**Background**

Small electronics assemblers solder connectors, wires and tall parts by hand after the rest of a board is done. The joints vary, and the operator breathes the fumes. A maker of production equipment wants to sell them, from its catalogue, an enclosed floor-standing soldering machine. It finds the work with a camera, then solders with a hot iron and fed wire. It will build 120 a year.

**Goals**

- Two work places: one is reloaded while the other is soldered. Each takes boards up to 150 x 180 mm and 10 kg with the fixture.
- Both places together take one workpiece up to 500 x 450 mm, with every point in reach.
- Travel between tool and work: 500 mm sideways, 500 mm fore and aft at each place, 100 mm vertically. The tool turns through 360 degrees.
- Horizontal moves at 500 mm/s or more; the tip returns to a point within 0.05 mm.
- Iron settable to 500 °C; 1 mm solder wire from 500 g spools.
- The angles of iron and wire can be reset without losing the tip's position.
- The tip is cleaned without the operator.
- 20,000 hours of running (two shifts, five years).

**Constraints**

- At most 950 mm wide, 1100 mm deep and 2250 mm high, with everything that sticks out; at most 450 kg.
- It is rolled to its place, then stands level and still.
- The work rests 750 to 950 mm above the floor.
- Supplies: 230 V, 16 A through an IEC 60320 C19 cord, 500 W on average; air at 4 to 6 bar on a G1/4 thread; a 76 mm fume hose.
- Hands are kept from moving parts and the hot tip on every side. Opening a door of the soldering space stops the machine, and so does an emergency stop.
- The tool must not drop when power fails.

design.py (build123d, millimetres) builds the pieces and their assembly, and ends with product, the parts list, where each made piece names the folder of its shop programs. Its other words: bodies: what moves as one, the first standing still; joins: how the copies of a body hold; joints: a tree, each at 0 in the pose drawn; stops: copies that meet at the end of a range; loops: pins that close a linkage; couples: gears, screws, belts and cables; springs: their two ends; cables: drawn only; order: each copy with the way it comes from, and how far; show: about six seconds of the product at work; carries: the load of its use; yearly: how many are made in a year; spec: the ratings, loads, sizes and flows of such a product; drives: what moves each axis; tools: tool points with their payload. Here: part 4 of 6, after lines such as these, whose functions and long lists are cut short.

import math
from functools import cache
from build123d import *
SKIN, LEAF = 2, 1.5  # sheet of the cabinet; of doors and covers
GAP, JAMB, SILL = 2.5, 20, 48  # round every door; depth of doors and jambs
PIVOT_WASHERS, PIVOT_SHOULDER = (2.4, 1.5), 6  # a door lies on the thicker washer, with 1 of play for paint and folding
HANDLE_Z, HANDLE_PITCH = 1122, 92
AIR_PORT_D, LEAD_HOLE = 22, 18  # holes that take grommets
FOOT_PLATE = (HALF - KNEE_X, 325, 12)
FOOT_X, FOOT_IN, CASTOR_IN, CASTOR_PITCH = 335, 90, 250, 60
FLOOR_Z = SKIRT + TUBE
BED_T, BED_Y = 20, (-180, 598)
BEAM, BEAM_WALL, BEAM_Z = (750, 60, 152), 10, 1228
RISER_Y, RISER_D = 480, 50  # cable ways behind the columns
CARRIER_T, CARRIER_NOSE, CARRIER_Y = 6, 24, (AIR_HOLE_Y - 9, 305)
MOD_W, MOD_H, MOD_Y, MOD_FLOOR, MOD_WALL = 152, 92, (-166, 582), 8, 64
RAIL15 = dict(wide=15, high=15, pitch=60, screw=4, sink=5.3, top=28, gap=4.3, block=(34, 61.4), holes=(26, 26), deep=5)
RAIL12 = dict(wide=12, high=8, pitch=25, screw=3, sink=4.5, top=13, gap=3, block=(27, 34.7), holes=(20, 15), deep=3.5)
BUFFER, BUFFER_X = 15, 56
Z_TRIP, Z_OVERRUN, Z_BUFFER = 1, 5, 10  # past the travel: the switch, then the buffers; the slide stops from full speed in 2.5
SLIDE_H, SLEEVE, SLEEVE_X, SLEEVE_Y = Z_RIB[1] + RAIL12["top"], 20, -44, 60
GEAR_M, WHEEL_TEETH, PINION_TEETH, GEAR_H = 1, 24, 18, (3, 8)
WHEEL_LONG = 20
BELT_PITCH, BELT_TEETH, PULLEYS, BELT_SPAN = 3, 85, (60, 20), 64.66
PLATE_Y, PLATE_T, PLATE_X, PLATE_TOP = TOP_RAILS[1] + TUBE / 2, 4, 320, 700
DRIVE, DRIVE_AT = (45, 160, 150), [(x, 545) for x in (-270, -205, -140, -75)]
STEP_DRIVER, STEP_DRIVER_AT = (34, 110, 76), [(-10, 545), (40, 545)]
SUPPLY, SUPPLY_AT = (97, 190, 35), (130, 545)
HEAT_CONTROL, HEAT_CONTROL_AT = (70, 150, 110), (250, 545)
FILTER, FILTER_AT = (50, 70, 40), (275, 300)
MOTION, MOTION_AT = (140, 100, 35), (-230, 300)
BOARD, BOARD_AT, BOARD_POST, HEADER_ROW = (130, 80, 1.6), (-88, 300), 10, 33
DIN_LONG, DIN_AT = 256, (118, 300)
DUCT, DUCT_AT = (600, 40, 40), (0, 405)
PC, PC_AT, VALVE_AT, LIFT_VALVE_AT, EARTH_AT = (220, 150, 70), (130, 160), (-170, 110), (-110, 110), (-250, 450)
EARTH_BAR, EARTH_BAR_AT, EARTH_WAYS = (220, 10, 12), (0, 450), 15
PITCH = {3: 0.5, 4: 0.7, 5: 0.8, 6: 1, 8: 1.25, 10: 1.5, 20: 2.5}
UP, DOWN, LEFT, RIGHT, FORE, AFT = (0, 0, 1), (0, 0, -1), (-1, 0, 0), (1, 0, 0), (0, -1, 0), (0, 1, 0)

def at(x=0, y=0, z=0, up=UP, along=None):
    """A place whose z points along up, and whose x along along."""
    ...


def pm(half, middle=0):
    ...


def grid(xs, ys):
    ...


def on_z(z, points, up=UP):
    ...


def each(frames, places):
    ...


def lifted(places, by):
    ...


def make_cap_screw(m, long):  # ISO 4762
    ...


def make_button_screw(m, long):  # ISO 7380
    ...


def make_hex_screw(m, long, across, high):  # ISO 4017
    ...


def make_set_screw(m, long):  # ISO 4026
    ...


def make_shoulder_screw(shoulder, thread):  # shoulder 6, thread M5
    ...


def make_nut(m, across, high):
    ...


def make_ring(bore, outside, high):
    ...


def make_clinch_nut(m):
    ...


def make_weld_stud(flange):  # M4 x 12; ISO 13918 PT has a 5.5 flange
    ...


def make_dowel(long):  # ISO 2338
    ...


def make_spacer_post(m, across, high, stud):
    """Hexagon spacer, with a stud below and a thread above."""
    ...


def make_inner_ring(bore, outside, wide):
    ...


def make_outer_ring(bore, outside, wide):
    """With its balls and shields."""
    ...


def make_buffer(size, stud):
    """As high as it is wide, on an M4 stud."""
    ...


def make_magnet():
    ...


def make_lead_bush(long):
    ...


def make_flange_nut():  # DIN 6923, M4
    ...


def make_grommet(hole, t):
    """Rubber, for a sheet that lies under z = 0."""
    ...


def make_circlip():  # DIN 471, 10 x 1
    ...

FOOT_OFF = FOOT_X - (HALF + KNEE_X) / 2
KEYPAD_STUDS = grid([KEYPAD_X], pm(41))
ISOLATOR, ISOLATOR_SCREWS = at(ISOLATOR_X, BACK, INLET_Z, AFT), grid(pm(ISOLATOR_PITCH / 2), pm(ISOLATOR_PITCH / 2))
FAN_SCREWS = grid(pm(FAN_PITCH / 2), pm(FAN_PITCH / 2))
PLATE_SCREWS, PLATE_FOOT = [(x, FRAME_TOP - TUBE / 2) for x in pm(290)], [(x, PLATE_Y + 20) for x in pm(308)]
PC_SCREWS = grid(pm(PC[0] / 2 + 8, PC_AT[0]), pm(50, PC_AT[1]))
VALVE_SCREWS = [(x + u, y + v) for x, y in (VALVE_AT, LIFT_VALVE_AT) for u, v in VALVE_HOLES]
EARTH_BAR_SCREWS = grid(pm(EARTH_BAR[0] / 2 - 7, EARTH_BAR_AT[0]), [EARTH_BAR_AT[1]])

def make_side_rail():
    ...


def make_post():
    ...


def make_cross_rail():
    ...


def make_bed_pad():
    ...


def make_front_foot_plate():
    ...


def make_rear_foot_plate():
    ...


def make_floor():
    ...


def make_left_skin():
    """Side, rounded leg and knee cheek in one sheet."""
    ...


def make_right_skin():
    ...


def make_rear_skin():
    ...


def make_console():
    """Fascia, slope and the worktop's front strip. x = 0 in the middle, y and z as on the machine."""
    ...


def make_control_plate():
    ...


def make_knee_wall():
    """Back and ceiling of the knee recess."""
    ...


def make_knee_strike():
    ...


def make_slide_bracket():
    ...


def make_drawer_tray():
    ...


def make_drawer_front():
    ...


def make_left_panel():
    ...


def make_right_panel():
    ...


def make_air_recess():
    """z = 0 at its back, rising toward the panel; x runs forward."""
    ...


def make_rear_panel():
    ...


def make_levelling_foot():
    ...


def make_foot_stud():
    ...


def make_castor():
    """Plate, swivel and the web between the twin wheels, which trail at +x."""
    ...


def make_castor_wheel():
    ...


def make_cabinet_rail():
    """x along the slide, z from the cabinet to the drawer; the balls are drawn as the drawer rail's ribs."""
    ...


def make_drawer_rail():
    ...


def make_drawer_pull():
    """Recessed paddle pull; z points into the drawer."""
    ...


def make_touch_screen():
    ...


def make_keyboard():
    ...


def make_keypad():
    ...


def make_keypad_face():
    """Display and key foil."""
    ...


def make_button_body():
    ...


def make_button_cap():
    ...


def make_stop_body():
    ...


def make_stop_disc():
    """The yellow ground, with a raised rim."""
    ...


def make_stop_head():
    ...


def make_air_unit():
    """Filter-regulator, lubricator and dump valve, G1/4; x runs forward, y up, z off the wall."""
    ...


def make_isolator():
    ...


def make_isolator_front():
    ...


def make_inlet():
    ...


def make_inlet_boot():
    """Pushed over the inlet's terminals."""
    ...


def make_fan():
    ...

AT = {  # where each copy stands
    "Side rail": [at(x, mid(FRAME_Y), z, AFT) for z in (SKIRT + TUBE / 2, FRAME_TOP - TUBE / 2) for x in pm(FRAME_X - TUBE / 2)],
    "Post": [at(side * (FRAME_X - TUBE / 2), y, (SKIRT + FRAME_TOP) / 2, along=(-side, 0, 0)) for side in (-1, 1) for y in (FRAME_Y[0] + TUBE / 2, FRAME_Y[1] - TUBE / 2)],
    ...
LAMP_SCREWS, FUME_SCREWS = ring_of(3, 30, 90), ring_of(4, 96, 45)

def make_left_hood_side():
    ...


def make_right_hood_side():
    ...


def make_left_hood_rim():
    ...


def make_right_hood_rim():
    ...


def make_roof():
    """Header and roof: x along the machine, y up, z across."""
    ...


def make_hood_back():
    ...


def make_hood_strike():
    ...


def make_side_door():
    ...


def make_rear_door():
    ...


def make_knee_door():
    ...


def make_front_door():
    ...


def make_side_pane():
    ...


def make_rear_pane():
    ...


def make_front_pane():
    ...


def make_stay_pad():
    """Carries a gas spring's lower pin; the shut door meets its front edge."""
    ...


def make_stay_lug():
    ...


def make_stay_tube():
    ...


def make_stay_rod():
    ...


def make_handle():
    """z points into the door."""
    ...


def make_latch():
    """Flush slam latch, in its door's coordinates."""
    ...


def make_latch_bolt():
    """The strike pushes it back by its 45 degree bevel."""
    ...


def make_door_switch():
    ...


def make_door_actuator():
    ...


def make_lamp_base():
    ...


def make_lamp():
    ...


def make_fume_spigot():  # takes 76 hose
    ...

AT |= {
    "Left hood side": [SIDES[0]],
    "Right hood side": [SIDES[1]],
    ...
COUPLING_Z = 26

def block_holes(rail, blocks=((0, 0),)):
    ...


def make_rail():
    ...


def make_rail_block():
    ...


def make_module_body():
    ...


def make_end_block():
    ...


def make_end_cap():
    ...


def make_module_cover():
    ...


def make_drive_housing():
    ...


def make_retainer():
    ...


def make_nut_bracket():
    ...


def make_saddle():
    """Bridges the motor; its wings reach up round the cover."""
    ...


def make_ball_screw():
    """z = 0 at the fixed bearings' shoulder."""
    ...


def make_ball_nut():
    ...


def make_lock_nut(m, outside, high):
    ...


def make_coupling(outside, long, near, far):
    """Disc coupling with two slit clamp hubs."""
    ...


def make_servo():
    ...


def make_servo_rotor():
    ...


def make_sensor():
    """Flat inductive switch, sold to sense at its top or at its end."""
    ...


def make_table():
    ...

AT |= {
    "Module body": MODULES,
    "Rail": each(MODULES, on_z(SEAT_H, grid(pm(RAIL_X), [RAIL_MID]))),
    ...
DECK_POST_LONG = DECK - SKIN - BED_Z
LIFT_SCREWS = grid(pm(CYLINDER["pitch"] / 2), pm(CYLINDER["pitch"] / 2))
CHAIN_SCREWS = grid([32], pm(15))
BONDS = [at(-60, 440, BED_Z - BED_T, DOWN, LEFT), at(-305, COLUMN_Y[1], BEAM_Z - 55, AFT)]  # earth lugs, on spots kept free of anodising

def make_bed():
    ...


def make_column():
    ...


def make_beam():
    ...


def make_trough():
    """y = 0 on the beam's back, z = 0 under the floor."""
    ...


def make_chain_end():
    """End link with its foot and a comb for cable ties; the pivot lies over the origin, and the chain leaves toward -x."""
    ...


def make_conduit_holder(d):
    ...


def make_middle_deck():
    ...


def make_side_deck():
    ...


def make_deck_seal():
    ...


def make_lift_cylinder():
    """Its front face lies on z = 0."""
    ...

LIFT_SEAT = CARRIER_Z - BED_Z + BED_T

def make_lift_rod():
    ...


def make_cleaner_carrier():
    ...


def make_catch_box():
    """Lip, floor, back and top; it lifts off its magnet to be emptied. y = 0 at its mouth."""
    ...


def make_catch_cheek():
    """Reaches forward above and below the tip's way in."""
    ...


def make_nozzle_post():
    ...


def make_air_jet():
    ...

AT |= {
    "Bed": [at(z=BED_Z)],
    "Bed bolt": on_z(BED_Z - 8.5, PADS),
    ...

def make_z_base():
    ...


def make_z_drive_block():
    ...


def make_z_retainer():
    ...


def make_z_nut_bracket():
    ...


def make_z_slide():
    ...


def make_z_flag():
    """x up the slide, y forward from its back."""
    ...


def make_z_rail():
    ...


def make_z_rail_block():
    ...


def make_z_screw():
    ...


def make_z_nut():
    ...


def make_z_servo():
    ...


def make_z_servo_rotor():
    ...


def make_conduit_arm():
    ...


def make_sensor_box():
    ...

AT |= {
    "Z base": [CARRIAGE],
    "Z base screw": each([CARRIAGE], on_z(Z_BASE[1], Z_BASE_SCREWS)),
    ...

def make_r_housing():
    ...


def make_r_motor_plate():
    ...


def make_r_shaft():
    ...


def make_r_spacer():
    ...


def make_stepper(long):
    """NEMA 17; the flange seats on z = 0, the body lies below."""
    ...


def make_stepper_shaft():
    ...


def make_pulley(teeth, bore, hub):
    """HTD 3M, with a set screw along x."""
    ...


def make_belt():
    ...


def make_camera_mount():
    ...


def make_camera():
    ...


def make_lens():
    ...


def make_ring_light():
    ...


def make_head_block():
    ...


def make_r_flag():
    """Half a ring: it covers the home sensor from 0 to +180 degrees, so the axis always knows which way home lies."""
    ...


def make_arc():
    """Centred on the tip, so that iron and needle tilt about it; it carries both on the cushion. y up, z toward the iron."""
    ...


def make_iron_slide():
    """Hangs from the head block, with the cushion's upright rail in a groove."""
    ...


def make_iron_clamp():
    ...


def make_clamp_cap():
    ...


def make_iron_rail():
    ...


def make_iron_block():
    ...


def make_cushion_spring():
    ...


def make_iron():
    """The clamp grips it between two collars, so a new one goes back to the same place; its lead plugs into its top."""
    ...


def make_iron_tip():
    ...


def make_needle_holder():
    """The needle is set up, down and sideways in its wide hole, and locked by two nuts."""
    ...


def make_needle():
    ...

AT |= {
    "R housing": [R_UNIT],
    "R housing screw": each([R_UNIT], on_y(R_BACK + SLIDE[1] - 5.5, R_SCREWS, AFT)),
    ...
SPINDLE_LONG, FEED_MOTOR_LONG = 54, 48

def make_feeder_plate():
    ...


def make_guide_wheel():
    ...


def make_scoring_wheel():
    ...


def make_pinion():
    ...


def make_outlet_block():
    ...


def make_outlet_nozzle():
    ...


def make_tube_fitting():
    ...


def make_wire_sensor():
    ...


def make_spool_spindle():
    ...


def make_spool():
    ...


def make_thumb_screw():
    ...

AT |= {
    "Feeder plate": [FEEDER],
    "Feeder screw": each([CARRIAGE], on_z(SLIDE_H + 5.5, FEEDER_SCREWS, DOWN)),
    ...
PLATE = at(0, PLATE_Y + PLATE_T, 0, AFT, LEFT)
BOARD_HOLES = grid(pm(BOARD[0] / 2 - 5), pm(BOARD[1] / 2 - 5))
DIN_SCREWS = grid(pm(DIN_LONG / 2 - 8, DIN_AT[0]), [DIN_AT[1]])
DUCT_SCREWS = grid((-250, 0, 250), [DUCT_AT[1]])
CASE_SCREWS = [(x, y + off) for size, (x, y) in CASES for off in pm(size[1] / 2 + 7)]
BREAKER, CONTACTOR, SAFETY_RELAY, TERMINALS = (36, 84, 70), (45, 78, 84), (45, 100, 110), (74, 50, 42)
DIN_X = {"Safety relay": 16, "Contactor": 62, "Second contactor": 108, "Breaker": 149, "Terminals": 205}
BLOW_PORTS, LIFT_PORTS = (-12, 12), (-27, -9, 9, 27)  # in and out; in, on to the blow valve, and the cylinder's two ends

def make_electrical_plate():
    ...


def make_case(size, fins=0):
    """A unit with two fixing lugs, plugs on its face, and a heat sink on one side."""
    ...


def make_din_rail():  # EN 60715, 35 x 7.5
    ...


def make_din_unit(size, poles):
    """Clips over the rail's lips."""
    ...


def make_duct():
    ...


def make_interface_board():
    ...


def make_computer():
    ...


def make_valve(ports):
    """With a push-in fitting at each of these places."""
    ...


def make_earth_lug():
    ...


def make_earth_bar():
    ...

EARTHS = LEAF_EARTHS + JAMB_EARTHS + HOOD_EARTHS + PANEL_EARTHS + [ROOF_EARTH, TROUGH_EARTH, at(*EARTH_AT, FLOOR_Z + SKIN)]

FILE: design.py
AT |= {
    "Earth stud": EARTHS,
    "Earth lug": lifted(EARTHS, 1),
    "Earth nut": lifted(EARTHS, 2),
    "Bonding lug": BONDS,
    "Bonding screw": lifted(BONDS, 1),
    "Earth bar": [at(*EARTH_BAR_AT, FLOOR_Z + SKIN)],
    "Earth bar screw": on_z(FLOOR_Z + SKIN + EARTH_BAR[2], EARTH_BAR_SCREWS),
    "Electrical plate": [PLATE],
    "Plate screw": each([PLATE], on_z(0, PLATE_SCREWS)),
    "Plate foot screw": on_z(FLOOR_Z + SKIN + PLATE_T, PLATE_FOOT),
    "Servo drive": each([PLATE], on_z(0, DRIVE_AT)),
    "Stepper driver": each([PLATE], on_z(0, STEP_DRIVER_AT)),
    "Power supply": each([PLATE], on_z(0, [SUPPLY_AT])),
    "Heat controller": each([PLATE], on_z(0, [HEAT_CONTROL_AT])),
    "Mains filter": each([PLATE], on_z(0, [FILTER_AT])),
    "Motion controller": each([PLATE], on_z(0, [MOTION_AT])),
    "Case screw": each([PLATE], on_z(2, CASE_SCREWS)),
    "DIN rail": each([PLATE], on_z(0, [DIN_AT])),
    "DIN rail screw": each([PLATE], on_z(1, DIN_SCREWS)),
    "Safety relay": [PLATE * Pos(DIN_X["Safety relay"], DIN_AT[1], 0)],
    "Contactor": [PLATE * Pos(DIN_X[name], DIN_AT[1], 0) for name in ("Contactor", "Second contactor")],
    "Breaker": [PLATE * Pos(DIN_X["Breaker"], DIN_AT[1], 0)],
    "Terminals": [PLATE * Pos(DIN_X["Terminals"], DIN_AT[1], 0)],
    "Duct": each([PLATE], on_z(0, [DUCT_AT])),
    "Duct screw": each([PLATE], on_z(1.5, DUCT_SCREWS)),
    "Board post": each([PLATE * Pos(*BOARD_AT, 0)], on_z(0, BOARD_HOLES)),
    "Interface board": [PLATE * Pos(*BOARD_AT, BOARD_POST)],
    "Board screw": each([PLATE * Pos(*BOARD_AT, 0)], on_z(BOARD_POST + BOARD[2], BOARD_HOLES)),
    "Computer": [at(*PC_AT, FLOOR_Z + SKIN)],
    "Computer screw": on_z(FLOOR_Z + SKIN + 2, PC_SCREWS),
    "Blow valve": [at(*VALVE_AT, FLOOR_Z + SKIN)],
    "Lift valve": [at(*LIFT_VALVE_AT, FLOOR_Z + SKIN)],
    "Valve screw": on_z(FLOOR_Z + SKIN + 21, VALVE_SCREWS),
}


if __name__ == "__main__":
    assembly = Compound(children=[
        *[place * make_side_rail() for place in AT["Side rail"]],  # Side rail
        *[place * make_post() for place in AT["Post"]],  # Post
        *[place * make_cross_rail() for place in AT["Cross rail"]],  # Cross rail
        *[place * make_bed_pad() for place in AT["Bed pad"]],  # Bed pad
        *[place * make_front_foot_plate() for place in AT["Front foot plate"]],  # Front foot plate
        *[place * make_rear_foot_plate() for place in AT["Rear foot plate"]],  # Rear foot plate
        *[place * make_floor() for place in AT["Floor"]],  # Floor
        *[place * make_left_skin() for place in AT["Left skin"]],  # Left skin
        *[place * make_right_skin() for place in AT["Right skin"]],  # Right skin
        *[place * make_rear_skin() for place in AT["Rear skin"]],  # Rear skin
        *[place * make_console() for place in AT["Console"]],  # Console
        *[place * make_knee_wall() for place in AT["Knee wall"]],  # Knee wall
        *[place * make_knee_strike() for place in AT["Knee strike"]],  # Knee strike
        *[place * make_slide_bracket() for place in AT["Slide bracket"]],  # Slide bracket
        *[place * make_clinch_nut(5) for place in AT["Panel nut"]],  # Panel nut
        *[place * make_clinch_nut(6) for place in AT["Hood nut"]],  # Hood nut
        *[place * make_clinch_nut(5) for place in AT["Knee pivot nut"]],  # Knee pivot nut
        *[place * make_clinch_nut(4) for place in AT["Floor nut"]],  # Floor nut
        *[place * make_clinch_nut(4) for place in AT["Hatch nut"]],  # Hatch nut
        *[place * make_clinch_nut(3) for place in AT["Control nut"]],  # Control nut
        *[place * make_clinch_nut(4) for place in AT["Bracket nut"]],  # Bracket nut
        *[place * make_clinch_nut(4) for place in AT["Tray nut"]],  # Tray nut
        *[place * make_levelling_foot() for place in AT["Levelling foot"]],  # Levelling foot
        *[place * make_foot_stud() for place in AT["Foot stud"]],  # Foot stud
        *[place * make_nut(20, 30, 10) for place in AT["Foot lock nut"]],  # Foot lock nut
        *[place * make_castor() for place in AT["Castor"]],  # Castor
        *[place * make_castor_wheel() for place in AT["Castor wheel"]],  # Castor wheel
        *[place * make_cap_screw(6, 12) for place in AT["Castor bolt"]],  # Castor bolt
        *[place * make_control_plate() for place in AT["Control plate"]],  # Control plate
        *[place * make_button_screw(3, 6) for place in AT["Control screw"]],  # Control screw
        *[place * make_button_body() for place in AT["Button"]],  # Button
        *[place * make_button_cap() for place in AT["White button cap"]],  # White button cap
        *[place * make_button_cap() for place in AT["Red button cap"]],  # Red button cap
        *[place * make_button_cap() for place in AT["Green button cap"]],  # Green button cap
        *[place * make_nut(19, 22, 3) for place in AT["Button nut"]],  # Button nut
        *[place * make_stop_disc() for place in AT["Stop disc"]],  # Stop disc
        *[place * make_stop_body() for place in AT["Stop button"]],  # Stop button
        *[place * make_stop_head() for place in AT["Stop head"]],  # Stop head
        *[place * make_nut(22, 27, 5) for place in AT["Stop nut"]],  # Stop nut
        *[place * make_keypad() for place in AT["Keypad"]],  # Keypad
        *[place * make_keypad_face() for place in AT["Keypad face"]],  # Keypad face
        *[place * make_nut(4, 7, 3.2) for place in AT["Keypad nut"]],  # Keypad nut
        *[place * make_drawer_tray() for place in AT["Drawer tray"]],  # Drawer tray
        *[place * make_drawer_front() for place in AT["Drawer front"]],  # Drawer front
        *[place * make_drawer_pull() for place in AT["Drawer pull"]],  # Drawer pull
        *[place * make_button_screw(3, 10) for place in AT["Pull screw"]],  # Pull screw
        *[place * make_nut(3, 5.5, 2.4) for place in AT["Pull nut"]],  # Pull nut
        *[place * make_cabinet_rail() for place in AT["Cabinet rail"]],  # Cabinet rail
        *[place * make_drawer_rail() for place in AT["Drawer rail"]],  # Drawer rail
        *[place * make_button_screw(4, 6) for place in AT["Cabinet rail screw"]],  # Cabinet rail screw
        *[place * make_button_screw(4, 6) for place in AT["Drawer rail screw"]],  # Drawer rail screw
        *[place * make_touch_screen() for place in AT["Touch screen"]],  # Touch screen
        *[place * make_button_screw(4, 10) for place in AT["Screen screw"]],  # Screen screw
        *[place * make_keyboard() for place in AT["Keyboard"]],  # Keyboard
        *[place * make_left_panel() for place in AT["Left panel"]],  # Left panel
        *[place * make_right_panel() for place in AT["Right panel"]],  # Right panel
        *[place * make_ring(5.3, 15, GAP) for place in AT["Panel spacer"]],  # Panel spacer
        *[place * make_button_screw(5, 10) for place in AT["Panel screw"]],  # Panel screw
        *[place * make_shoulder_screw(PIVOT_SHOULDER, 4) for place in AT["Panel pin"]],  # Panel pin
        *[place * make_air_recess() for place in AT["Air recess"]],  # Air recess
        *[place * make_grommet(AIR_PORT_D, LEAF) for place in AT["Air grommet"]],  # Air grommet
        *[place * make_clinch_nut(5) for place in AT["Air unit nut"]],  # Air unit nut
        *[place * make_air_unit() for place in AT["Air unit"]],  # Air unit
        *[place * make_cap_screw(5, 10) for place in AT["Air unit screw"]],  # Air unit screw
        *[place * make_rear_panel() for place in AT["Rear panel"]],  # Rear panel
        *[place * make_button_screw(4, 6) for place in AT["Rear panel screw"]],  # Rear panel screw
        *[place * make_fan() for place in AT["Fan"]],  # Fan
        *[place * make_button_screw(4, 10) for place in AT["Fan screw"]],  # Fan screw
        *[place * make_isolator() for place in AT["Isolator"]],  # Isolator
        *[place * make_isolator_front() for place in AT["Isolator front"]],  # Isolator front
        *[place * make_button_screw(4, 16) for place in AT["Isolator screw"]],  # Isolator screw
        *[place * make_inlet() for place in AT["Mains inlet"]],  # Mains inlet
        *[place * make_button_screw(3, 8) for place in AT["Inlet screw"]],  # Inlet screw
        *[place * make_nut(3, 5.5, 2.4) for place in AT["Inlet nut"]],  # Inlet nut
        *[place * make_inlet_boot() for place in AT["Inlet boot"]],  # Inlet boot
        *[place * make_left_hood_side() for place in AT["Left hood side"]],  # Left hood side
        *[place * make_right_hood_side() for place in AT["Right hood side"]],  # Right hood side
        *[place * make_left_hood_rim() for place in AT["Left hood rim"]],  # Left hood rim
        *[place * make_right_hood_rim() for place in AT["Right hood rim"]],  # Right hood rim
        *[place * make_hood_strike() for place in AT["Hood strike"]],  # Hood strike
        *[place * make_stay_pad() for place in AT["Stay pad"]],  # Stay pad
        *[place * make_clinch_nut(5) for place in AT["Rim nut"]],  # Rim nut
        *[place * make_clinch_nut(5) for place in AT["Side pivot nut"]],  # Side pivot nut
        *[place * make_cap_screw(6, 12) for place in AT["Hood bolt"]],  # Hood bolt
        *[place * make_hood_back() for place in AT["Hood back"]],  # Hood back
        *[place * make_clinch_nut(5) for place in AT["Rear pivot nut"]],  # Rear pivot nut
        *[place * make_button_screw(5, 8) for place in AT["Hood back screw"]],  # Hood back screw
        *[place * make_roof() for place in AT["Roof"]],  # Roof
        *[place * make_button_screw(5, 8) for place in AT["Roof screw"]],  # Roof screw
        *[place * make_lamp_base() for place in AT["Lamp base"]],  # Lamp base
        *[place * make_lamp() for place in AT["Lamp"]],  # Lamp
        *[place * make_button_screw(4, 8) for place in AT["Lamp screw"]],  # Lamp screw
        *[place * make_fume_spigot() for place in AT["Fume spigot"]],  # Fume spigot
        *[place * make_clinch_nut(4) for place in AT["Spigot nut"]],  # Spigot nut
        *[place * make_button_screw(4, 6) for place in AT["Spigot screw"]],  # Spigot screw
        *[place * make_door_switch() for place in AT["Door switch"]],  # Door switch
        *[place * make_clinch_nut(4) for place in AT["Switch nut"]],  # Switch nut
        *[place * make_button_screw(4, 10) for place in AT["Door switch screw"]],  # Door switch screw
        *[place * make_door_actuator() for place in AT["Door actuator"]],  # Door actuator
        *[place * make_weld_stud(5.5) for place in AT["Actuator stud"]],  # Actuator stud
        *[place * make_flange_nut() for place in AT["Actuator nut"]],  # Actuator nut
        *[place * make_side_door() for place in AT["Side door"]],  # Side door
        *[place * make_rear_door() for place in AT["Rear door"]],  # Rear door
        *[place * make_knee_door() for place in AT["Knee door"]],  # Knee door
        *[place * make_front_door() for place in AT["Front door"]],  # Front door
        *[place * make_side_pane() for place in AT["Side pane"]],  # Side pane
        *[place * make_rear_pane() for place in AT["Rear pane"]],  # Rear pane
        *[place * make_front_pane() for place in AT["Front pane"]],  # Front pane
        *[place * make_weld_stud(5.5) for place in AT["Pane stud"]],  # Pane stud
        *[place * make_flange_nut() for place in AT["Pane nut"]],  # Pane nut
        *[place * make_latch() for place in AT["Latch"]],  # Latch
        *[place * make_latch() for place in AT["Knee latch"]],  # Knee latch
        *[place * make_latch_bolt() for place in AT["Latch bolt"]],  # Latch bolt
        *[place * make_weld_stud(5.5) for place in AT["Latch stud"]],  # Latch stud
        *[place * make_flange_nut() for place in AT["Latch nut"]],  # Latch nut
        *[place * make_ring(6.2, 12, PIVOT_WASHERS[0]) for place in AT["Pivot washer"]],  # Pivot washer
        *[place * make_ring(6.2, 12, PIVOT_WASHERS[1]) for place in AT["Thin pivot washer"]],  # Thin pivot washer
        *[place * make_shoulder_screw(PIVOT_SHOULDER, 4) for place in AT["Pivot screw"]],  # Pivot screw
        *[place * make_handle() for place in AT["Handle"]],  # Handle
        *[place * make_button_screw(5, 12) for place in AT["Handle screw"]],  # Handle screw
        *[place * make_stay_lug() for place in AT["Stay lug"]],  # Stay lug
        *[place * make_stay_tube() for place in AT["Stay tube"]],  # Stay tube
        *[place * make_stay_rod() for place in AT["Stay rod"]],  # Stay rod
        *[place * make_ring(6.2, 12, PIVOT_WASHERS[0]) for place in AT["Stay washer"]],  # Stay washer
        *[place * make_shoulder_screw(8.6, 6) for place in AT["Stay pin"]],  # Stay pin
        *[place * make_module_body() for place in AT["Module body"]],  # Module body
        *[place * make_rail() for place in AT["Rail"]],  # Rail
        *[place * make_cap_screw(4, 20) for place in AT["Rail screw"]],  # Rail screw
        *[place * make_rail_block() for place in AT["Rail block"]],  # Rail block
        *[place * make_sensor() for place in AT["Sensor"]],  # Sensor
        *[place * make_button_screw(3, 10) for place in AT["Sensor screw"]],  # Sensor screw
        *[place * make_drive_housing() for place in AT["Drive housing"]],  # Drive housing
        *[place * make_cap_screw(5, 30) for place in AT["Housing screw"]],  # Housing screw
        *[place * make_dowel(12) for place in AT["Housing dowel"]],  # Housing dowel
        *[place * make_outer_ring(12, 28, 8) for place in AT["Fixed bearing outer"]],  # Fixed bearing outer
        *[place * make_inner_ring(12, 28, 8) for place in AT["Fixed bearing inner"]],  # Fixed bearing inner
        *[place * make_retainer() for place in AT["Retainer"]],  # Retainer
        *[place * make_button_screw(4, 12) for place in AT["Retainer screw"]],  # Retainer screw
        *[place * make_ball_screw() for place in AT["Ball screw"]],  # Ball screw
        *[place * make_ball_nut() for place in AT["Ball nut"]],  # Ball nut
        *[place * make_lock_nut(12, 20, 8) for place in AT["Lock nut"]],  # Lock nut
        *[place * make_coupling(32, 40, 10, 14) for place in AT["Coupling"]],  # Coupling
        *[place * make_servo() for place in AT["Servo"]],  # Servo
        *[place * make_servo_rotor() for place in AT["Servo rotor"]],  # Servo rotor
        *[place * make_cap_screw(5, 16) for place in AT["Servo screw"]],  # Servo screw
        *[place * make_nut_bracket() for place in AT["Nut bracket"]],  # Nut bracket
        *[place * make_cap_screw(4, 20) for place in AT["Nut screw"]],  # Nut screw
        *[place * make_outer_ring(10, 26, 8) for place in AT["Floating bearing outer"]],  # Floating bearing outer
        *[place * make_inner_ring(10, 26, 8) for place in AT["Floating bearing inner"]],  # Floating bearing inner
        *[place * make_circlip() for place in AT["Circlip"]],  # Circlip
        *[place * make_end_block() for place in AT["End block"]],  # End block
        *[place * make_cap_screw(4, 16) for place in AT["End screw"]],  # End screw
        *[place * make_dowel(12) for place in AT["End dowel"]],  # End dowel
        *[place * make_end_cap() for place in AT["End cap"]],  # End cap
        *[place * make_button_screw(3, 8) for place in AT["End cap screw"]],  # End cap screw
        *[place * make_buffer(BUFFER, 10) for place in AT["Buffer"]],  # Buffer
        *[place * make_saddle() for place in AT["Saddle"]],  # Saddle
        *[place * make_cap_screw(4, 16) for place in AT["Block screw"]],  # Block screw
        *[place * make_cap_screw(5, 16) for place in AT["Bracket screw"]],  # Bracket screw
        *[place * make_dowel(16) for place in AT["Wing dowel"]],  # Wing dowel
        *[place * make_dowel(16) for place in AT["Module dowel"]],  # Module dowel
        *[place * make_cap_screw(6, 20) for place in AT["Module screw"]],  # Module screw
        *[place * make_module_cover() for place in AT["Module cover"]],  # Module cover
        *[place * make_button_screw(3, 8) for place in AT["Cover screw"]],  # Cover screw
        *[place * make_table() for place in AT["Table"]],  # Table
        *[place * make_cap_screw(6, 16) for place in AT["Table screw"]],  # Table screw
        *[place * make_bed() for place in AT["Bed"]],  # Bed
        *[place * make_cap_screw(8, 20) for place in AT["Bed bolt"]],  # Bed bolt
        *[place * make_lead_bush(BED_T + MOD_FLOOR) for place in AT["Bed bush"]],  # Bed bush
        *[place * make_column() for place in AT["Column"]],  # Column
        *[place * make_dowel(16) for place in AT["Column dowel"]],  # Column dowel
        *[place * make_cap_screw(10, 35) for place in AT["Column bolt"]],  # Column bolt
        *[place * make_beam() for place in AT["Beam"]],  # Beam
        *[place * make_cap_screw(8, 25) for place in AT["Beam bolt"]],  # Beam bolt
        *[place * make_dowel(16) for place in AT["Beam dowel"]],  # Beam dowel
        *[place * make_lead_bush(BEAM[1] + MOD_FLOOR) for place in AT["Beam bush"]],  # Beam bush
        *[place * make_trough() for place in AT["Trough"]],  # Trough
        *[place * make_button_screw(5, 10) for place in AT["Trough screw"]],  # Trough screw
        *[place * make_chain_end() for place in AT["Chain fixed end"]],  # Chain fixed end
        *[place * make_chain_end() for place in AT["Chain moving end"]],  # Chain moving end
        *[place * make_button_screw(4, 8) for place in AT["Chain screw"]],  # Chain screw
        *[place * make_spacer_post(4, 8, DECK_POST_LONG, 8) for place in AT["Deck post"]],  # Deck post
        *[place * make_middle_deck() for place in AT["Middle deck"]],  # Middle deck
        *[place * make_side_deck() for place in AT["Side deck"]],  # Side deck
        *[place * make_grommet(RISER_D, SKIN) for place in AT["Deck grommet"]],  # Deck grommet
        *[place * make_grommet(LEAD_HOLE, SKIN) for place in AT["Lead grommet"]],  # Lead grommet
        *[place * make_button_screw(4, 8) for place in AT["Deck screw"]],  # Deck screw
        *[place * make_deck_seal() for place in AT["Deck seal"]],  # Deck seal
        *[place * make_lift_cylinder() for place in AT["Lift cylinder"]],  # Lift cylinder
        *[place * make_lift_rod() for place in AT["Lift rod"]],  # Lift rod
        *[place * make_cap_screw(5, 25) for place in AT["Cylinder screw"]],  # Cylinder screw
        *[place * make_cleaner_carrier() for place in AT["Cleaner carrier"]],  # Cleaner carrier
        *[place * make_ring(6.4, 12, 1.6) for place in AT["Carrier washer"]],  # Carrier washer
        *[place * make_cap_screw(6, 12) for place in AT["Carrier screw"]],  # Carrier screw
        *[place * make_magnet() for place in AT["Box magnet"]],  # Box magnet
        *[place * make_catch_box() for place in AT["Catch box"]],  # Catch box
        *[place * make_catch_cheek() for place in AT["Catch cheek"]],  # Catch cheek
        *[place * make_nozzle_post() for place in AT["Nozzle post"]],  # Nozzle post
        *[place * make_cap_screw(6, 16) for place in AT["Nozzle post screw"]],  # Nozzle post screw
        *[place * make_air_jet() for place in AT["Air jet"]],  # Air jet
        *[place * make_set_screw(3, 4) for place in AT["Jet set screw"]],  # Jet set screw
        *[place * make_z_base() for place in AT["Z base"]],  # Z base
        *[place * make_cap_screw(6, 20) for place in AT["Z base screw"]],  # Z base screw
        *[place * make_z_rail() for place in AT["Z rail"]],  # Z rail
        *[place * make_cap_screw(3, 10) for place in AT["Z rail screw"]],  # Z rail screw
        *[place * make_z_rail_block() for place in AT["Z rail block"]],  # Z rail block
        *[place * make_buffer(Z_BUFFER, 8) for place in AT["Z buffer"]],  # Z buffer
        *[place * make_sensor() for place in AT["Z sensor"]],  # Z sensor
        *[place * make_button_screw(3, 10) for place in AT["Z sensor screw"]],  # Z sensor screw
        *[place * make_z_drive_block() for place in AT["Z drive block"]],  # Z drive block
        *[place * make_cap_screw(4, 30) for place in AT["Z drive screw"]],  # Z drive screw
        *[place * make_dowel(12) for place in AT["Z drive dowel"]],  # Z drive dowel
        *[place * make_outer_ring(8, 22, 7) for place in AT["Z bearing outer"]],  # Z bearing outer
        *[place * make_inner_ring(8, 22, 7) for place in AT["Z bearing inner"]],  # Z bearing inner
        *[place * make_z_retainer() for place in AT["Z retainer"]],  # Z retainer
        *[place * make_button_screw(3, 10) for place in AT["Z retainer screw"]],  # Z retainer screw
        *[place * make_z_screw() for place in AT["Z screw"]],  # Z screw
        *[place * make_z_nut() for place in AT["Z nut"]],  # Z nut
        *[place * make_lock_nut(8, 15, 6) for place in AT["Z lock nut"]],  # Z lock nut
        *[place * make_coupling(20, 28, 6, 8) for place in AT["Z coupling"]],  # Z coupling
        *[place * make_z_servo() for place in AT["Z servo"]],  # Z servo
        *[place * make_z_servo_rotor() for place in AT["Z servo rotor"]],  # Z servo rotor
        *[place * make_cap_screw(4, 16) for place in AT["Z servo screw"]],  # Z servo screw
        *[place * make_z_nut_bracket() for place in AT["Z nut bracket"]],  # Z nut bracket
        *[place * make_cap_screw(4, 16) for place in AT["Z nut screw"]],  # Z nut screw
        *[place * make_z_slide() for place in AT["Z slide"]],  # Z slide
        *[place * make_cap_screw(3, 10) for place in AT["Z block screw"]],  # Z block screw
        *[place * make_cap_screw(4, 16) for place in AT["Z bracket screw"]],  # Z bracket screw
        *[place * make_z_flag() for place in AT["Z flag"]],  # Z flag
        *[place * make_button_screw(3, 8) for place in AT["Z flag screw"]],  # Z flag screw
        *[place * make_conduit_holder(SLEEVE) for place in AT["Sleeve holder"]],  # Sleeve holder
        *[place * make_button_screw(4, 12) for place in AT["Sleeve holder screw"]],  # Sleeve holder screw
        *[place * make_conduit_arm() for place in AT["Conduit arm"]],  # Conduit arm
        *[place * make_cap_screw(5, 12) for place in AT["Arm screw"]],  # Arm screw
        *[place * make_conduit_holder(SLEEVE) for place in AT["Conduit holder"]],  # Conduit holder
        *[place * make_sensor_box() for place in AT["Sensor box"]],  # Sensor box
        *[place * make_button_screw(4, 10) for place in AT["Holder screw"]],  # Holder screw
        *[place * make_r_housing() for place in AT["R housing"]],  # R housing
        *[place * make_cap_screw(5, 16) for place in AT["R housing screw"]],  # R housing screw
        *[place * make_outer_ring(20, 32, 7) for place in AT["R bearing outer"]],  # R bearing outer
        *[place * make_inner_ring(20, 32, 7) for place in AT["R bearing inner"]],  # R bearing inner
        *[place * make_r_shaft() for place in AT["R shaft"]],  # R shaft
        *[place * make_r_spacer() for place in AT["R spacer"]],  # R spacer
        *[place * make_r_motor_plate() for place in AT["R motor plate"]],  # R motor plate
        *[place * make_button_screw(4, 12) for place in AT["R plate screw"]],  # R plate screw
        *[place * make_sensor() for place in AT["R sensor"]],  # R sensor
        *[place * make_button_screw(3, 10) for place in AT["R sensor screw"]],  # R sensor screw
        *[place * make_stepper(66) for place in AT["R motor"]],  # R motor
        *[place * make_stepper_shaft() for place in AT["R motor shaft"]],  # R motor shaft
        *[place * make_cap_screw(3, 10) for place in AT["R motor screw"]],  # R motor screw
        *[place * make_pulley(PULLEYS[0], 20, 36) for place in AT["Large pulley"]],  # Large pulley
        *[place * make_pulley(PULLEYS[1], 5, 14) for place in AT["Small pulley"]],  # Small pulley
        *[place * make_set_screw(3, 5) for place in AT["Pulley set screw"]],  # Pulley set screw
        *[place * make_belt() for place in AT["Belt"]],  # Belt
        *[place * make_lock_nut(20, 32, 6) for place in AT["R lock nut"]],  # R lock nut
        *[place * make_camera_mount() for place in AT["Camera mount"]],  # Camera mount
        *[place * make_cap_screw(5, 20) for place in AT["Mount screw"]],  # Mount screw
        *[place * make_camera() for place in AT["Camera"]],  # Camera
        *[place * make_cap_screw(3, 10) for place in AT["Camera screw"]],  # Camera screw
        *[place * make_lens() for place in AT["Lens"]],  # Lens
        *[place * make_ring_light() for place in AT["Ring light"]],  # Ring light
        *[place * make_set_screw(3, 8) for place in AT["Light set screw"]],  # Light set screw
        *[place * make_head_block() for place in AT["Head block"]],  # Head block
        *[place * make_r_flag() for place in AT["R flag"]],  # R flag
        *[place * make_button_screw(3, 8) for place in AT["R flag screw"]],  # R flag screw
        *[place * make_cap_screw(4, 16) for place in AT["Head screw"]],  # Head screw
        *[place * make_dowel(12) for place in AT["Head dowel"]],  # Head dowel
        *[place * make_arc() for place in AT["Arc"]],  # Arc
        *[place * make_cap_screw(5, 16) for place in AT["Neck screw"]],  # Neck screw
        *[place * make_cap_screw(5, 20) for place in AT["Arc screw"]],  # Arc screw
        *[place * make_ring(5.3, 10, 1) for place in AT["Arc washer"]],  # Arc washer
        *[place * make_dowel(12) for place in AT["Arc dowel"]],  # Arc dowel

        *[place * make_iron_slide() for place in AT["Iron slide"]],  # Iron slide
        *[place * make_dowel(20) for place in AT["Stop pin"]],  # Stop pin
        *[place * make_iron_rail() for place in AT["Iron rail"]],  # Iron rail
        *[place * make_cap_screw(3, 8) for place in AT["Iron rail screw"]],  # Iron rail screw
        *[place * make_iron_block() for place in AT["Iron block"]],  # Iron block
        *[place * make_iron_clamp() for place in AT["Iron clamp"]],  # Iron clamp
        *[place * make_cap_screw(3, 8) for place in AT["Iron block screw"]],  # Iron block screw
        *[place * make_clamp_cap() for place in AT["Clamp cap"]],  # Clamp cap
        *[place * make_cap_screw(4, 25) for place in AT["Clamp screw"]],  # Clamp screw
        *[place * make_iron() for place in AT["Iron"]],  # Iron
        *[place * make_iron_tip() for place in AT["Iron tip"]],  # Iron tip
        *[place * make_cushion_spring() for place in AT["Cushion spring"]],  # Cushion spring
        *[place * make_needle_holder() for place in AT["Needle holder"]],  # Needle holder
        *[place * make_needle() for place in AT["Needle"]],  # Needle
        *[place * make_ring(6.4, 12, 1.6) for place in AT["Needle washer"]],  # Needle washer
        *[place * make_nut(6, 10, 3.2) for place in AT["Needle nut"]],  # Needle nut
        *[place * make_feeder_plate() for place in AT["Feeder plate"]],  # Feeder plate
        *[place * make_cap_screw(5, 16) for place in AT["Feeder screw"]],  # Feeder screw
        *[place * make_stepper(FEED_MOTOR_LONG) for place in AT["Feed motor"]],  # Feed motor
        *[place * make_stepper_shaft() for place in AT["Feed motor shaft"]],  # Feed motor shaft
        *[place * make_cap_screw(3, 10) for place in AT["Feed motor screw"]],  # Feed motor screw
        *[place * make_pinion() for place in AT["Pinion"]],  # Pinion
        *[place * make_set_screw(3, 5) for place in AT["Pinion set screw"]],  # Pinion set screw
        *[place * make_guide_wheel() for place in AT["Guide wheel"]],  # Guide wheel
        *[place * make_scoring_wheel() for place in AT["Scoring wheel"]],  # Scoring wheel
        *[place * make_outer_ring(5, 16, 5) for place in AT["Wheel bearing outer"]],  # Wheel bearing outer
        *[place * make_inner_ring(5, 16, 5) for place in AT["Wheel bearing inner"]],  # Wheel bearing inner
        *[place * make_ring(5.2, 8, GEAR_H[0]) for place in AT["Short sleeve"]],  # Short sleeve
        *[place * make_ring(5.2, 8, WHEEL_LONG - 10) for place in AT["Long sleeve"]],  # Long sleeve
        *[place * make_cap_screw(5, 30) for place in AT["Fixed axle"]],  # Fixed axle
        *[place * make_cap_screw(5, 40) for place in AT["Sliding axle"]],  # Sliding axle
        *[place * make_ring(5.3, 10, 1) for place in AT["Axle washer"]],  # Axle washer
        *[place * make_nut(5, 8, 4.7) for place in AT["Axle nut"]],  # Axle nut
        *[place * make_hex_screw(4, 20, 7, 2.8) for place in AT["Gap screw"]],  # Gap screw
        *[place * make_nut(4, 7, 3.2) for place in AT["Gap nut"]],  # Gap nut
        *[place * make_outlet_block() for place in AT["Outlet block"]],  # Outlet block
        *[place * make_cap_screw(3, 20) for place in AT["Outlet screw"]],  # Outlet screw
        *[place * make_outlet_nozzle() for place in AT["Outlet nozzle"]],  # Outlet nozzle
        *[place * make_tube_fitting() for place in AT["Tube fitting"]],  # Tube fitting
        *[place * make_wire_sensor() for place in AT["Jam sensor"]],  # Jam sensor
        *[place * make_wire_sensor() for place in AT["Wire sensor"]],  # Wire sensor
        *[place * make_button_screw(3, 10) for place in AT["Wire sensor screw"]],  # Wire sensor screw
        *[place * make_spool_spindle() for place in AT["Spool spindle"]],  # Spool spindle
        *[place * make_spool() for place in AT["Spool"]],  # Spool
        *[place * make_thumb_screw() for place in AT["Spool screw"]],  # Spool screw
        *[place * make_weld_stud(12) for place in AT["Earth stud"]],  # Earth stud
        *[place * make_earth_lug() for place in AT["Earth lug"]],  # Earth lug
        *[place * make_flange_nut() for place in AT["Earth nut"]],  # Earth nut
        *[place * make_earth_lug() for place in AT["Bonding lug"]],  # Bonding lug
        *[place * make_cap_screw(4, 10) for place in AT["Bonding screw"]],  # Bonding screw
        *[place * make_earth_bar() for place in AT["Earth bar"]],  # Earth bar
        *[place * make_cap_screw(4, 16) for place in AT["Earth bar screw"]],  # Earth bar screw
        *[place * make_electrical_plate() for place in AT["Electrical plate"]],  # Electrical plate
        *[place * make_button_screw(5, 10) for place in AT["Plate screw"]],  # Plate screw
        *[place * make_button_screw(4, 8) for place in AT["Plate foot screw"]],  # Plate foot screw
        *[place * make_case(DRIVE, 6) for place in AT["Servo drive"]],  # Servo drive
        *[place * make_case(STEP_DRIVER, 3) for place in AT["Stepper driver"]],  # Stepper driver
        *[place * make_case(SUPPLY) for place in AT["Power supply"]],  # Power supply
        *[place * make_case(HEAT_CONTROL, 4) for place in AT["Heat controller"]],  # Heat controller
        *[place * make_case(FILTER) for place in AT["Mains filter"]],  # Mains filter
        *[place * make_case(MOTION) for place in AT["Motion controller"]],  # Motion controller
        *[place * make_button_screw(4, 8) for place in AT["Case screw"]],  # Case screw
        *[place * make_din_rail() for place in AT["DIN rail"]],  # DIN rail
        *[place * make_button_screw(4, 6) for place in AT["DIN rail screw"]],  # DIN rail screw
        *[place * make_din_unit(SAFETY_RELAY, 6) for place in AT["Safety relay"]],  # Safety relay
        *[place * make_din_unit(CONTACTOR, 4) for place in AT["Contactor"]],  # Contactor
        *[place * make_din_unit(BREAKER, 2) for place in AT["Breaker"]],  # Breaker
        *[place * make_din_unit(TERMINALS, 12) for place in AT["Terminals"]],  # Terminals
        *[place * make_duct() for place in AT["Duct"]],  # Duct
        *[place * make_button_screw(4, 6) for place in AT["Duct screw"]],  # Duct screw
        *[place * make_spacer_post(3, 5.5, BOARD_POST, 6) for place in AT["Board post"]],  # Board post
        *[place * make_interface_board() for place in AT["Interface board"]],  # Interface board
        *[place * make_button_screw(3, 6) for place in AT["Board screw"]],  # Board screw
        *[place * make_computer() for place in AT["Computer"]],  # Computer
        *[place * make_button_screw(4, 6) for place in AT["Computer screw"]],  # Computer screw
        *[place * make_valve(BLOW_PORTS) for place in AT["Blow valve"]],  # Blow valve
        *[place * make_valve(LIFT_PORTS) for place in AT["Lift valve"]],  # Lift valve
        *[place * make_cap_screw(4, 25) for place in AT["Valve screw"]],  # Valve screw
    ])


# ================= The product =================
S235, DC01, DX51, SS303 = "mild steel S235", "steel DC01", "galvanised steel DX51D", "stainless steel 303"
AL61, AL63, AL52 = "aluminium 6061-T6", "aluminium 6063-T6", "aluminium 5052-H32"
WHITE, BLACK, ANODISED, BLACK_AL, SMOKED = "#e4e4e4 paint", "#222224 paint", "anodised aluminium", "#2c2c30 anodised aluminium", "#121214 tinted plastic"
BUTTON, STOP = "panel push button 19 mm, momentary, lit 24 V", "emergency stop button 22 mm, twist release, 2 NC"
KEYS, LAMP = "operator keypad with display, 24 V 2 W", "three-colour LED signal lamp 50, 24 V 3 W"
SLIDES, LATCHES = "ball drawer slide 27 x 250, opens 175, with hold-in detent and release, 12 kg", "flush slam latch 98 x 36, sprung bolt"
STUD, FLANGE_NUT, PIVOT_SCREW = "weld stud M4 x 12, ISO 13918 PT", "flange nut M4, DIN 6923", "shoulder screw 6 x 6, M5"
STAY = "gas spring with eyes 6/15, stroke 150, length 365, 60 N"
GUIDE_15, GUIDE_12 = "profile rail and carriage 15, standard, 710 long, 11.4 kN", "profile rail and carriage miniature 12, standard, 215 long, 2.84 kN"
GUIDE_9 = "profile rail and carriage miniature 9, tapped from below, 39 long, 1.86 kN"
SCREW_16, SCREW_12 = "ball screw and nut 16 x 20, C5, thread 579 long, 7 kN", "ball screw and nut 12 x 10, C5, thread 202 long, 3.8 kN"
MOTOR_400 = "AC servo motor 400 W, 1.27 N m, 3000 rpm, 17-bit encoder"
MOTOR_100 = "AC servo motor 100 W, 0.32 N m, 3000 rpm, 17-bit encoder, 24 V spring brake"
MOTOR_R, MOTOR_FEED = "NEMA 17 stepper motor with encoder, 0.55 N m, 2 A", "NEMA 17 stepper motor, 0.55 N m, 2 A"
SENSOR, END_SENSOR = (f"flat inductive proximity switch, {face} sensing, 4 mm on all metals, 24 V, NPN" for face in ("top", "end"))
CASTOR, MAIN_SWITCH = "twin-wheel swivel castor 70 with plate, 150 kg", "main switch: rotary cam switch 16 A, 2 positions 0-1, 2-pole, plate 48 x 48"
IRON_NAME = "robot soldering iron 150 W with thermocouple, plug and iron-plated tip"
ENERGY_CHAIN = "energy chain 25 x 62, radius 63, 30 links of 25, with separator and end brackets"
LIFT_CYLINDER = "compact air cylinder ISO 21287, bore 20, stroke 90, 10 bar, non-rotating extended rod, with reed switch"


def thread(male, d, place, deep, pitch=None):
    return {"male": male, "d": d, "pitch": pitch or PITCH[d], "from": list(place.position), "to": list((place * Pos(0, 0, -deep)).position)}


def male(d, low, high, pitch=None):
    return [thread(True, d, at(z=high), high - low, pitch)]


def female(d, places, deep, pitch=None):
    return [thread(False, d, place, deep, pitch) for place in places]


def made(folder, material, finish, **more):
    return {"folder": folder, "material": material, "finish": finish, **more}


def standard(name):
    return {"bought": name}


def bought(name, material, finish, grams, threads=None, **more):
    return {"bought": name, "material": material, "finish": finish, "grams": grams, **({"threads": threads} if threads else {}), **more}


FOOT_THREAD = female(20, [at(FOOT_OFF, FOOT_IN, FOOT_PLATE[2] / 2)], FOOT_PLATE[2])
PIECES = {
    "Side rail": made("side_rail", S235, WHITE),
    "Post": made("post", S235, WHITE),
    "Cross rail": made("cross_rail", S235, WHITE),
    "Bed pad": made("bed_pad", S235, WHITE),
    "Front foot plate": made("front_foot_plate", S235, BLACK, threads=FOOT_THREAD),
    "Rear foot plate": made("rear_foot_plate", S235, BLACK, threads=FOOT_THREAD),
    "Floor": made("floor", DC01, WHITE),
    "Left skin": made("left_skin", DC01, WHITE),
    "Right skin": made("right_skin", DC01, WHITE),
    "Rear skin": made("rear_skin", DC01, WHITE),
    "Console": made("console", DC01, WHITE),
    "Knee wall": made("knee_wall", DC01, WHITE),
    "Knee strike": made("knee_strike", S235, WHITE),
    "Slide bracket": made("slide_bracket", DC01, WHITE),
    "Panel nut": standard("CLINCH M5"),
    "Hood nut": standard("CLINCH M6"),
    "Knee pivot nut": standard("CLINCH M5"),
    "Floor nut": standard("CLINCH M4"),
    "Hatch nut": standard("CLINCH M4"),
    "Control nut": standard("CLINCH M3"),
    "Bracket nut": standard("CLINCH M4"),
    "Tray nut": standard("CLINCH M4"),
    "Levelling foot": bought("levelling foot M20, base 112, 1500 kg", "nylon", "black plastic", 210),
    "Foot stud": bought("levelling foot M20, base 112, 1500 kg", "steel", "zinc steel", 290, male(20, 60, 130)),
    "Foot lock nut": standard("ISO4035 M20"),
    "Castor": bought(CASTOR, "steel", "black paint", 420),
    "Castor wheel": bought(CASTOR, "nylon", "#2c2c2e plastic", 150),
    "Castor bolt": standard("ISO4762 M6x12"),
    "Control plate": made("control_plate", DC01, WHITE),
    "Control screw": standard("ISO7380 M3x6"),
    "Button": bought(BUTTON, "stainless steel 304", "stainless steel", 22, male(19, -16, 0, 1)),
    "White button cap": bought(BUTTON, "PC", "#e8e8e8 plastic", 2),
    "Red button cap": bought(BUTTON, "PC", "#b01c24 plastic", 2),
    "Green button cap": bought(BUTTON, "PC", "#1c7a30 plastic", 2),
    "Button nut": bought("panel nut M19x1", "brass", "nickel", 4, female(19, on_z(3, [(0, 0)]), 3, 1)),
    "Stop disc": bought("emergency stop collar 48", "PA6", "#d8c810 plastic", 5),
    "Stop button": bought(STOP, "PA6", "black plastic", 40, male(22, -14, 0, 1.5)),
    "Stop head": bought(STOP, "PA6", "#e01818 plastic", 10),
    "Stop nut": bought("panel nut M22x1.5", "PA6", "black plastic", 2, female(22, on_z(5, [(0, 0)]), 5, 1.5)),
    "Keypad": bought(KEYS, "ABS", "#b4b4b6 plastic", 120, [thread(True, 4, at(0, y, -1), 9) for _, y in KEYPAD_STUDS]),
    "Keypad face": bought(KEYS, "PC", "#303032 plastic", 7),
    "Keypad nut": standard("ISO4032 M4"),
    "Drawer tray": made("drawer_tray", DC01, WHITE),
    "Drawer front": made("drawer_front", DC01, WHITE),
    "Drawer pull": bought("recessed paddle pull 114 x 54", "zinc", "#606062 paint", 170),
    "Pull screw": standard("ISO7380 M3x10"),
    "Pull nut": standard("ISO4032 M3"),
    "Cabinet rail": bought(SLIDES, "steel", "zinc steel", 110),
    "Drawer rail": bought(SLIDES, "steel", "zinc steel", 80),
    "Cabinet rail screw": standard("ISO7380 M4x6"),
    "Drawer rail screw": standard("ISO7380 M4x6"),
    "Touch screen": bought("touch screen 8 inch, VESA 75, 24 V 8 W", "ABS", "black plastic", 700, female(4, on_z(0, grid(pm(37.5), pm(37.5)), DOWN), 10)),
    "Screen screw": standard("ISO7380 M4x10"),
    "Keyboard": bought("compact USB keyboard", "ABS", "black plastic", 380),
    "Left panel": made("left_panel", DC01, WHITE),
    "Right panel": made("right_panel", DC01, WHITE),
    "Panel spacer": bought("spacer washer 5.3 x 15 x 2.5, self-adhesive", "PA6", "black plastic", 0.45),
    "Panel screw": standard("ISO7380 M5x10"),
    "Panel pin": bought(PIVOT_SCREW, "steel", "black steel", 4, male(5, -PIVOT_SHOULDER - 4, -PIVOT_SHOULDER)),
    "Air recess": made("air_recess", DC01, WHITE),
    "Air grommet": bought("open rubber grommet for a 22 mm hole", "rubber EPDM", "black rubber", 2),
    "Air unit nut": standard("CLINCH M5"),
    "Air unit": bought("air preparation unit G1/4, 10 bar, with dump valve 24 V 3 W", "aluminium", "#2a2a2c paint", 1300),
    "Air unit screw": standard("ISO4762 M5x10"),
    "Rear panel": made("rear_panel", DC01, WHITE),
    "Rear panel screw": standard("ISO7380 M4x6"),
    "Fan": bought("fan 120 x 25, 24 V 3 W", "PBT", "black plastic", 150, female(4, on_z(0, FAN_SCREWS, DOWN), 12)),
    "Fan screw": standard("ISO7380 M4x10"),
    "Isolator": bought(MAIN_SWITCH, "PA6", "black plastic", 60, female(4, on_z(-SKIN, ISOLATOR_SCREWS), 12)),
    "Isolator front": bought(MAIN_SWITCH, "ABS", "#c0281e plastic", 17),
    "Isolator screw": standard("ISO7380 M4x16"),
    "Mains inlet": bought("appliance inlet IEC 60320 C20, 250 V 16 A", "PA6", "black plastic", 18),
    "Inlet screw": standard("ISO7380 M3x8"),
    "Inlet nut": standard("ISO4032 M3"),
    "Inlet boot": bought("insulating boot for a C20 inlet", "PVC", "black plastic", 8),
    "Left hood side": made("left_hood_side", DC01, WHITE),
    "Right hood side": made("right_hood_side", DC01, WHITE),
    "Left hood rim": made("left_hood_rim", DC01, WHITE),
    "Right hood rim": made("right_hood_rim", DC01, WHITE),
    "Hood strike": made("hood_strike", S235, WHITE),
    "Stay pad": made("stay_pad", S235, WHITE),
    "Rim nut": standard("CLINCH M5"),
    "Side pivot nut": standard("CLINCH M5"),
    "Hood bolt": standard("ISO4762 M6x12"),
    "Hood back": made("hood_back", DC01, WHITE),
    "Rear pivot nut": standard("CLINCH M5"),
    "Hood back screw": standard("ISO7380 M5x8"),
    "Roof": made("roof", DC01, WHITE),
    "Roof screw": standard("ISO7380 M5x8"),
    "Lamp base": bought(LAMP, "aluminium", "chrome", 90, female(4, on_z(0, LAMP_SCREWS, DOWN), 8)),
    "Lamp": bought(LAMP, "PC", "#20e050 plastic", 110),
    "Lamp screw": standard("ISO7380 M4x8"),
    "Fume spigot": bought("duct spigot 76 with flange", "galvanised steel", "zinc steel", 170),
    "Spigot nut": standard("CLINCH M4"),
    "Spigot screw": standard("ISO7380 M4x6"),
    "Door switch": bought("coded safety door switch, 2 channels, 24 V, sure to 8 mm", "PBT", "#a8a8aa plastic", 30),
    "Switch nut": standard("CLINCH M4"),
    "Door switch screw": standard("ISO7380 M4x10"),
    "Door actuator": bought("coded actuator for a safety door switch", "PBT", "#a8a8aa plastic", 18),
    "Actuator stud": bought(STUD, "mild steel S235", "zinc steel", 1, male(4, 2, 12)),
    "Actuator nut": bought(FLANGE_NUT, "steel", "zinc steel", 1.4, female(4, [at(z=4.6)], 4.6)),
    "Side door": made("side_door", DC01, WHITE),
    "Rear door": made("rear_door", DC01, WHITE),
    "Knee door": made("knee_door", DC01, WHITE),
    "Front door": made("front_door", DC01, WHITE),
    "Side pane": made("side_pane", "PC", SMOKED),
    "Rear pane": made("rear_pane", "PC", SMOKED),
    "Front pane": made("front_pane", "PC", SMOKED),
    "Pane stud": bought(STUD, "mild steel S235", "zinc steel", 1, male(4, 2, 12)),
    "Pane nut": bought(FLANGE_NUT, "steel", "zinc steel", 1.4, female(4, [at(z=4.6)], 4.6)),
    "Latch": bought(LATCHES, "zinc", "#38383a paint", 190),
    "Knee latch": bought(LATCHES, "zinc", "#a8a8aa paint", 190),
    "Latch bolt": bought(LATCHES, "steel", "zinc steel", 47),
    "Latch stud": bought(STUD, "mild steel S235", "zinc steel", 1, male(4, 2, 12)),
    "Latch nut": bought(FLANGE_NUT, "steel", "zinc steel", 1.4, female(4, [at(z=4.6)], 4.6)),
    "Pivot washer": bought("thrust washer 6.2 x 12 x 2.4, self-adhesive", "PA6", "black plastic", 0.3),
    "Thin pivot washer": bought("thrust washer 6.2 x 12 x 1.5, self-adhesive", "PA6", "black plastic", 0.15),
    "Pivot screw": bought(PIVOT_SCREW, "steel", "black steel", 4, male(5, -PIVOT_SHOULDER - 4, -PIVOT_SHOULDER)),
    "Handle": bought("bow handle, holes 92, M5", "PA6-GF30", "black plastic", 45, female(5, on_z(0, grid(pm(HANDLE_PITCH / 2), [0])), 13)),
    "Handle screw": standard("ISO7380 M5x12"),
    "Stay lug": made("stay_lug", S235, WHITE),
    "Stay tube": bought(STAY, "steel", "black paint", 90),
    "Stay rod": bought(STAY, "steel", "chrome", 47),
    "Stay washer": bought("thrust washer 6.2 x 12 x 2.4, self-adhesive", "PA6", "black plastic", 0.3),
    "Stay pin": bought("shoulder screw 6 x 8.6, M5", "steel", "black steel", 5, male(5, -14.6, -8.6)),
    "Module body": made("module_body", AL63, ANODISED),
    "Rail": bought(GUIDE_15, "bearing steel", "ground steel", 1030),
    "Rail screw": standard("ISO4762 M4x20"),
    "Rail block": bought(GUIDE_15, "bearing steel", "ground steel", 180, female(4, on_z(RAIL15["top"], block_holes(RAIL15)), RAIL15["deep"])),
    "Sensor": bought(SENSOR, "PBT", "#e0a020 plastic", 5),
    "Sensor screw": standard("ISO7380 M3x10"),
    "Drive housing": made("drive_housing", AL61, BLACK_AL),
    "Housing screw": standard("ISO4762 M5x30"),
    "Housing dowel": standard("ISO2338 6x12"),
    "Fixed bearing outer": bought("angular contact bearing 7001, 12 x 28 x 8", "bearing steel", "ground steel", 15),
    "Fixed bearing inner": bought("angular contact bearing 7001, 12 x 28 x 8", "bearing steel", "ground steel", 7),
    "Retainer": made("retainer", S235, "zinc steel"),
    "Retainer screw": standard("ISO7380 M4x12"),
    "Ball screw": bought(SCREW_16, "bearing steel", "bright steel", 890, male(12, 16, COUPLING_Z, 1)),
    "Ball nut": bought(SCREW_16, "bearing steel", "grey steel", 228),
    "Lock nut": bought("self-locking bearing nut M12x1", "steel", "black steel", 11, female(12, [at(z=8)], 8, 1)),
    "Coupling": bought("disc coupling 32 x 40 with clamp hubs, bores 10 and 14, 4 N m", "aluminium", "aluminium", 70),
    "Servo": bought(MOTOR_400, "steel", "black paint", 950),
    "Servo rotor": bought(MOTOR_400, "steel", "ground steel", 300),
    "Servo screw": standard("ISO4762 M5x16"),
    "Nut bracket": made("nut_bracket", AL61, BLACK_AL),
    "Nut screw": standard("ISO4762 M4x20"),
    "Floating bearing outer": standard("BEARING 6000"),
    "Floating bearing inner": standard("BEARING 6000"),
    "Circlip": bought("external circlip DIN 471, 10 x 1", "spring steel", "black steel", 0.4, flexible=True),
    "End block": made("end_block", AL61, ANODISED),
    "End screw": standard("ISO4762 M4x16"),
    "End dowel": standard("ISO2338 6x12"),
    "End cap": made("end_cap", AL52, WHITE),
    "End cap screw": standard("ISO7380 M3x8"),
    "Buffer": bought("polyurethane stop buffer 15 x 15, 90 Shore A, stud M4 x 10", "TPU", "#c89030 plastic", 5, male(4, -10, 0)),
    "Saddle": made("saddle", AL61, BLACK_AL),
    "Block screw": standard("ISO4762 M4x16"),
    "Bracket screw": standard("ISO4762 M5x16"),
    "Wing dowel": standard("ISO2338 6x16"),
    "Module dowel": standard("ISO2338 6x16"),
    "Module screw": standard("ISO4762 M6x20"),
    "Module cover": made("module_cover", AL52, ANODISED),
    "Cover screw": standard("ISO7380 M3x8"),
    "Table": made("table", AL61, ANODISED),
    "Table screw": standard("ISO4762 M6x16"),
    "Bed": made("bed", AL61, ANODISED),
    "Bed bolt": standard("ISO4762 M8x20"),
    "Bed bush": bought("cable bush for a 24 mm hole, 28 long", "PA6", "black plastic", 4),
    "Column": made("column", S235, "#a0a2a4 paint"),
    "Column dowel": standard("ISO2338 6x16"),
    "Column bolt": standard("ISO4762 M10x35"),
    "Beam": made("beam", AL63, ANODISED),
    "Beam bolt": standard("ISO4762 M8x25"),
    "Beam dowel": standard("ISO2338 6x16"),
    "Beam bush": bought("cable bush for a 24 mm hole, 68 long", "PA6", "black plastic", 9),
    "Trough": made("trough", DC01, BLACK),
    "Trough screw": standard("ISO7380 M5x10"),
    "Chain fixed end": bought(ENERGY_CHAIN, "PA6-GF30", "black plastic", 45, female(4, on_z(6, CHAIN_SCREWS), 6)),
    "Chain moving end": bought(ENERGY_CHAIN, "PA6-GF30", "black plastic", 45, female(4, on_z(6, CHAIN_SCREWS), 6)),
    "Chain screw": standard("ISO7380 M4x8"),
    "Deck post": bought("hexagon spacer M4 x 58, male and female", "steel", "zinc steel", 24, male(4, -8, 0) + female(4, [at(z=DECK_POST_LONG)], 8)),
    "Middle deck": made("middle_deck", DC01, WHITE),
    "Side deck": made("side_deck", DC01, WHITE),
    "Deck grommet": bought("open rubber grommet for a 50 mm hole", "rubber EPDM", "black rubber", 5),
    "Lead grommet": bought("open rubber grommet for an 18 mm hole", "rubber EPDM", "black rubber", 1.5),
    "Deck screw": standard("ISO7380 M4x8"),
    "Deck seal": bought("self-adhesive sealing strip 10 x 2, 744 long", "rubber EPDM", "black rubber", 17),
    "Lift cylinder": bought(LIFT_CYLINDER, "aluminium", "anodised aluminium", 330, female(5, on_z(0, LIFT_SCREWS), 14)),
    "Lift rod": bought(LIFT_CYLINDER, "stainless steel 304", "stainless steel", 100, female(6, [at(z=LIFT_SEAT + CARRIER_T - 0.5)], 12)),
    "Cylinder screw": standard("ISO4762 M5x25"),
    "Cleaner carrier": made("cleaner_carrier", S235, BLACK),
    "Carrier washer": standard("ISO7089 M6"),
    "Carrier screw": standard("ISO4762 M6x12"),
    "Box magnet": standard("MAGNET 10x3"),
    "Catch box": made("catch_box", DC01, BLACK),
    "Catch cheek": made("catch_cheek", DC01, BLACK),
    "Nozzle post": made("nozzle_post", SS303, "stainless steel"),
    "Nozzle post screw": standard("ISO4762 M6x16"),
    "Air jet": made("air_jet", SS303, "stainless steel"),
    "Jet set screw": standard("ISO4026 M3x4"),
    "Z base": made("z_base", AL61, BLACK_AL),
    "Z base screw": standard("ISO4762 M6x20"),
    "Z rail": bought(GUIDE_12, "bearing steel", "ground steel", 140),
    "Z rail screw": standard("ISO4762 M3x10"),
    "Z rail block": bought(GUIDE_12, "bearing steel", "ground steel", 34, female(3, on_z(RAIL12["top"], block_holes(RAIL12)), RAIL12["deep"])),
    "Z buffer": bought("polyurethane stop buffer 10 x 10, 90 Shore A, stud M4 x 8", "TPU", "#c89030 plastic", 2, male(4, -8, 0)),
    "Z sensor": bought(SENSOR, "PBT", "#e0a020 plastic", 5),
    "Z sensor screw": standard("ISO7380 M3x10"),
    "Z drive block": made("z_drive_block", AL61, BLACK_AL),
    "Z drive screw": standard("ISO4762 M4x30"),
    "Z drive dowel": standard("ISO2338 6x12"),
    "Z bearing outer": bought("angular contact bearing 708, 8 x 22 x 7", "bearing steel", "ground steel", 8),
    "Z bearing inner": bought("angular contact bearing 708, 8 x 22 x 7", "bearing steel", "ground steel", 4),
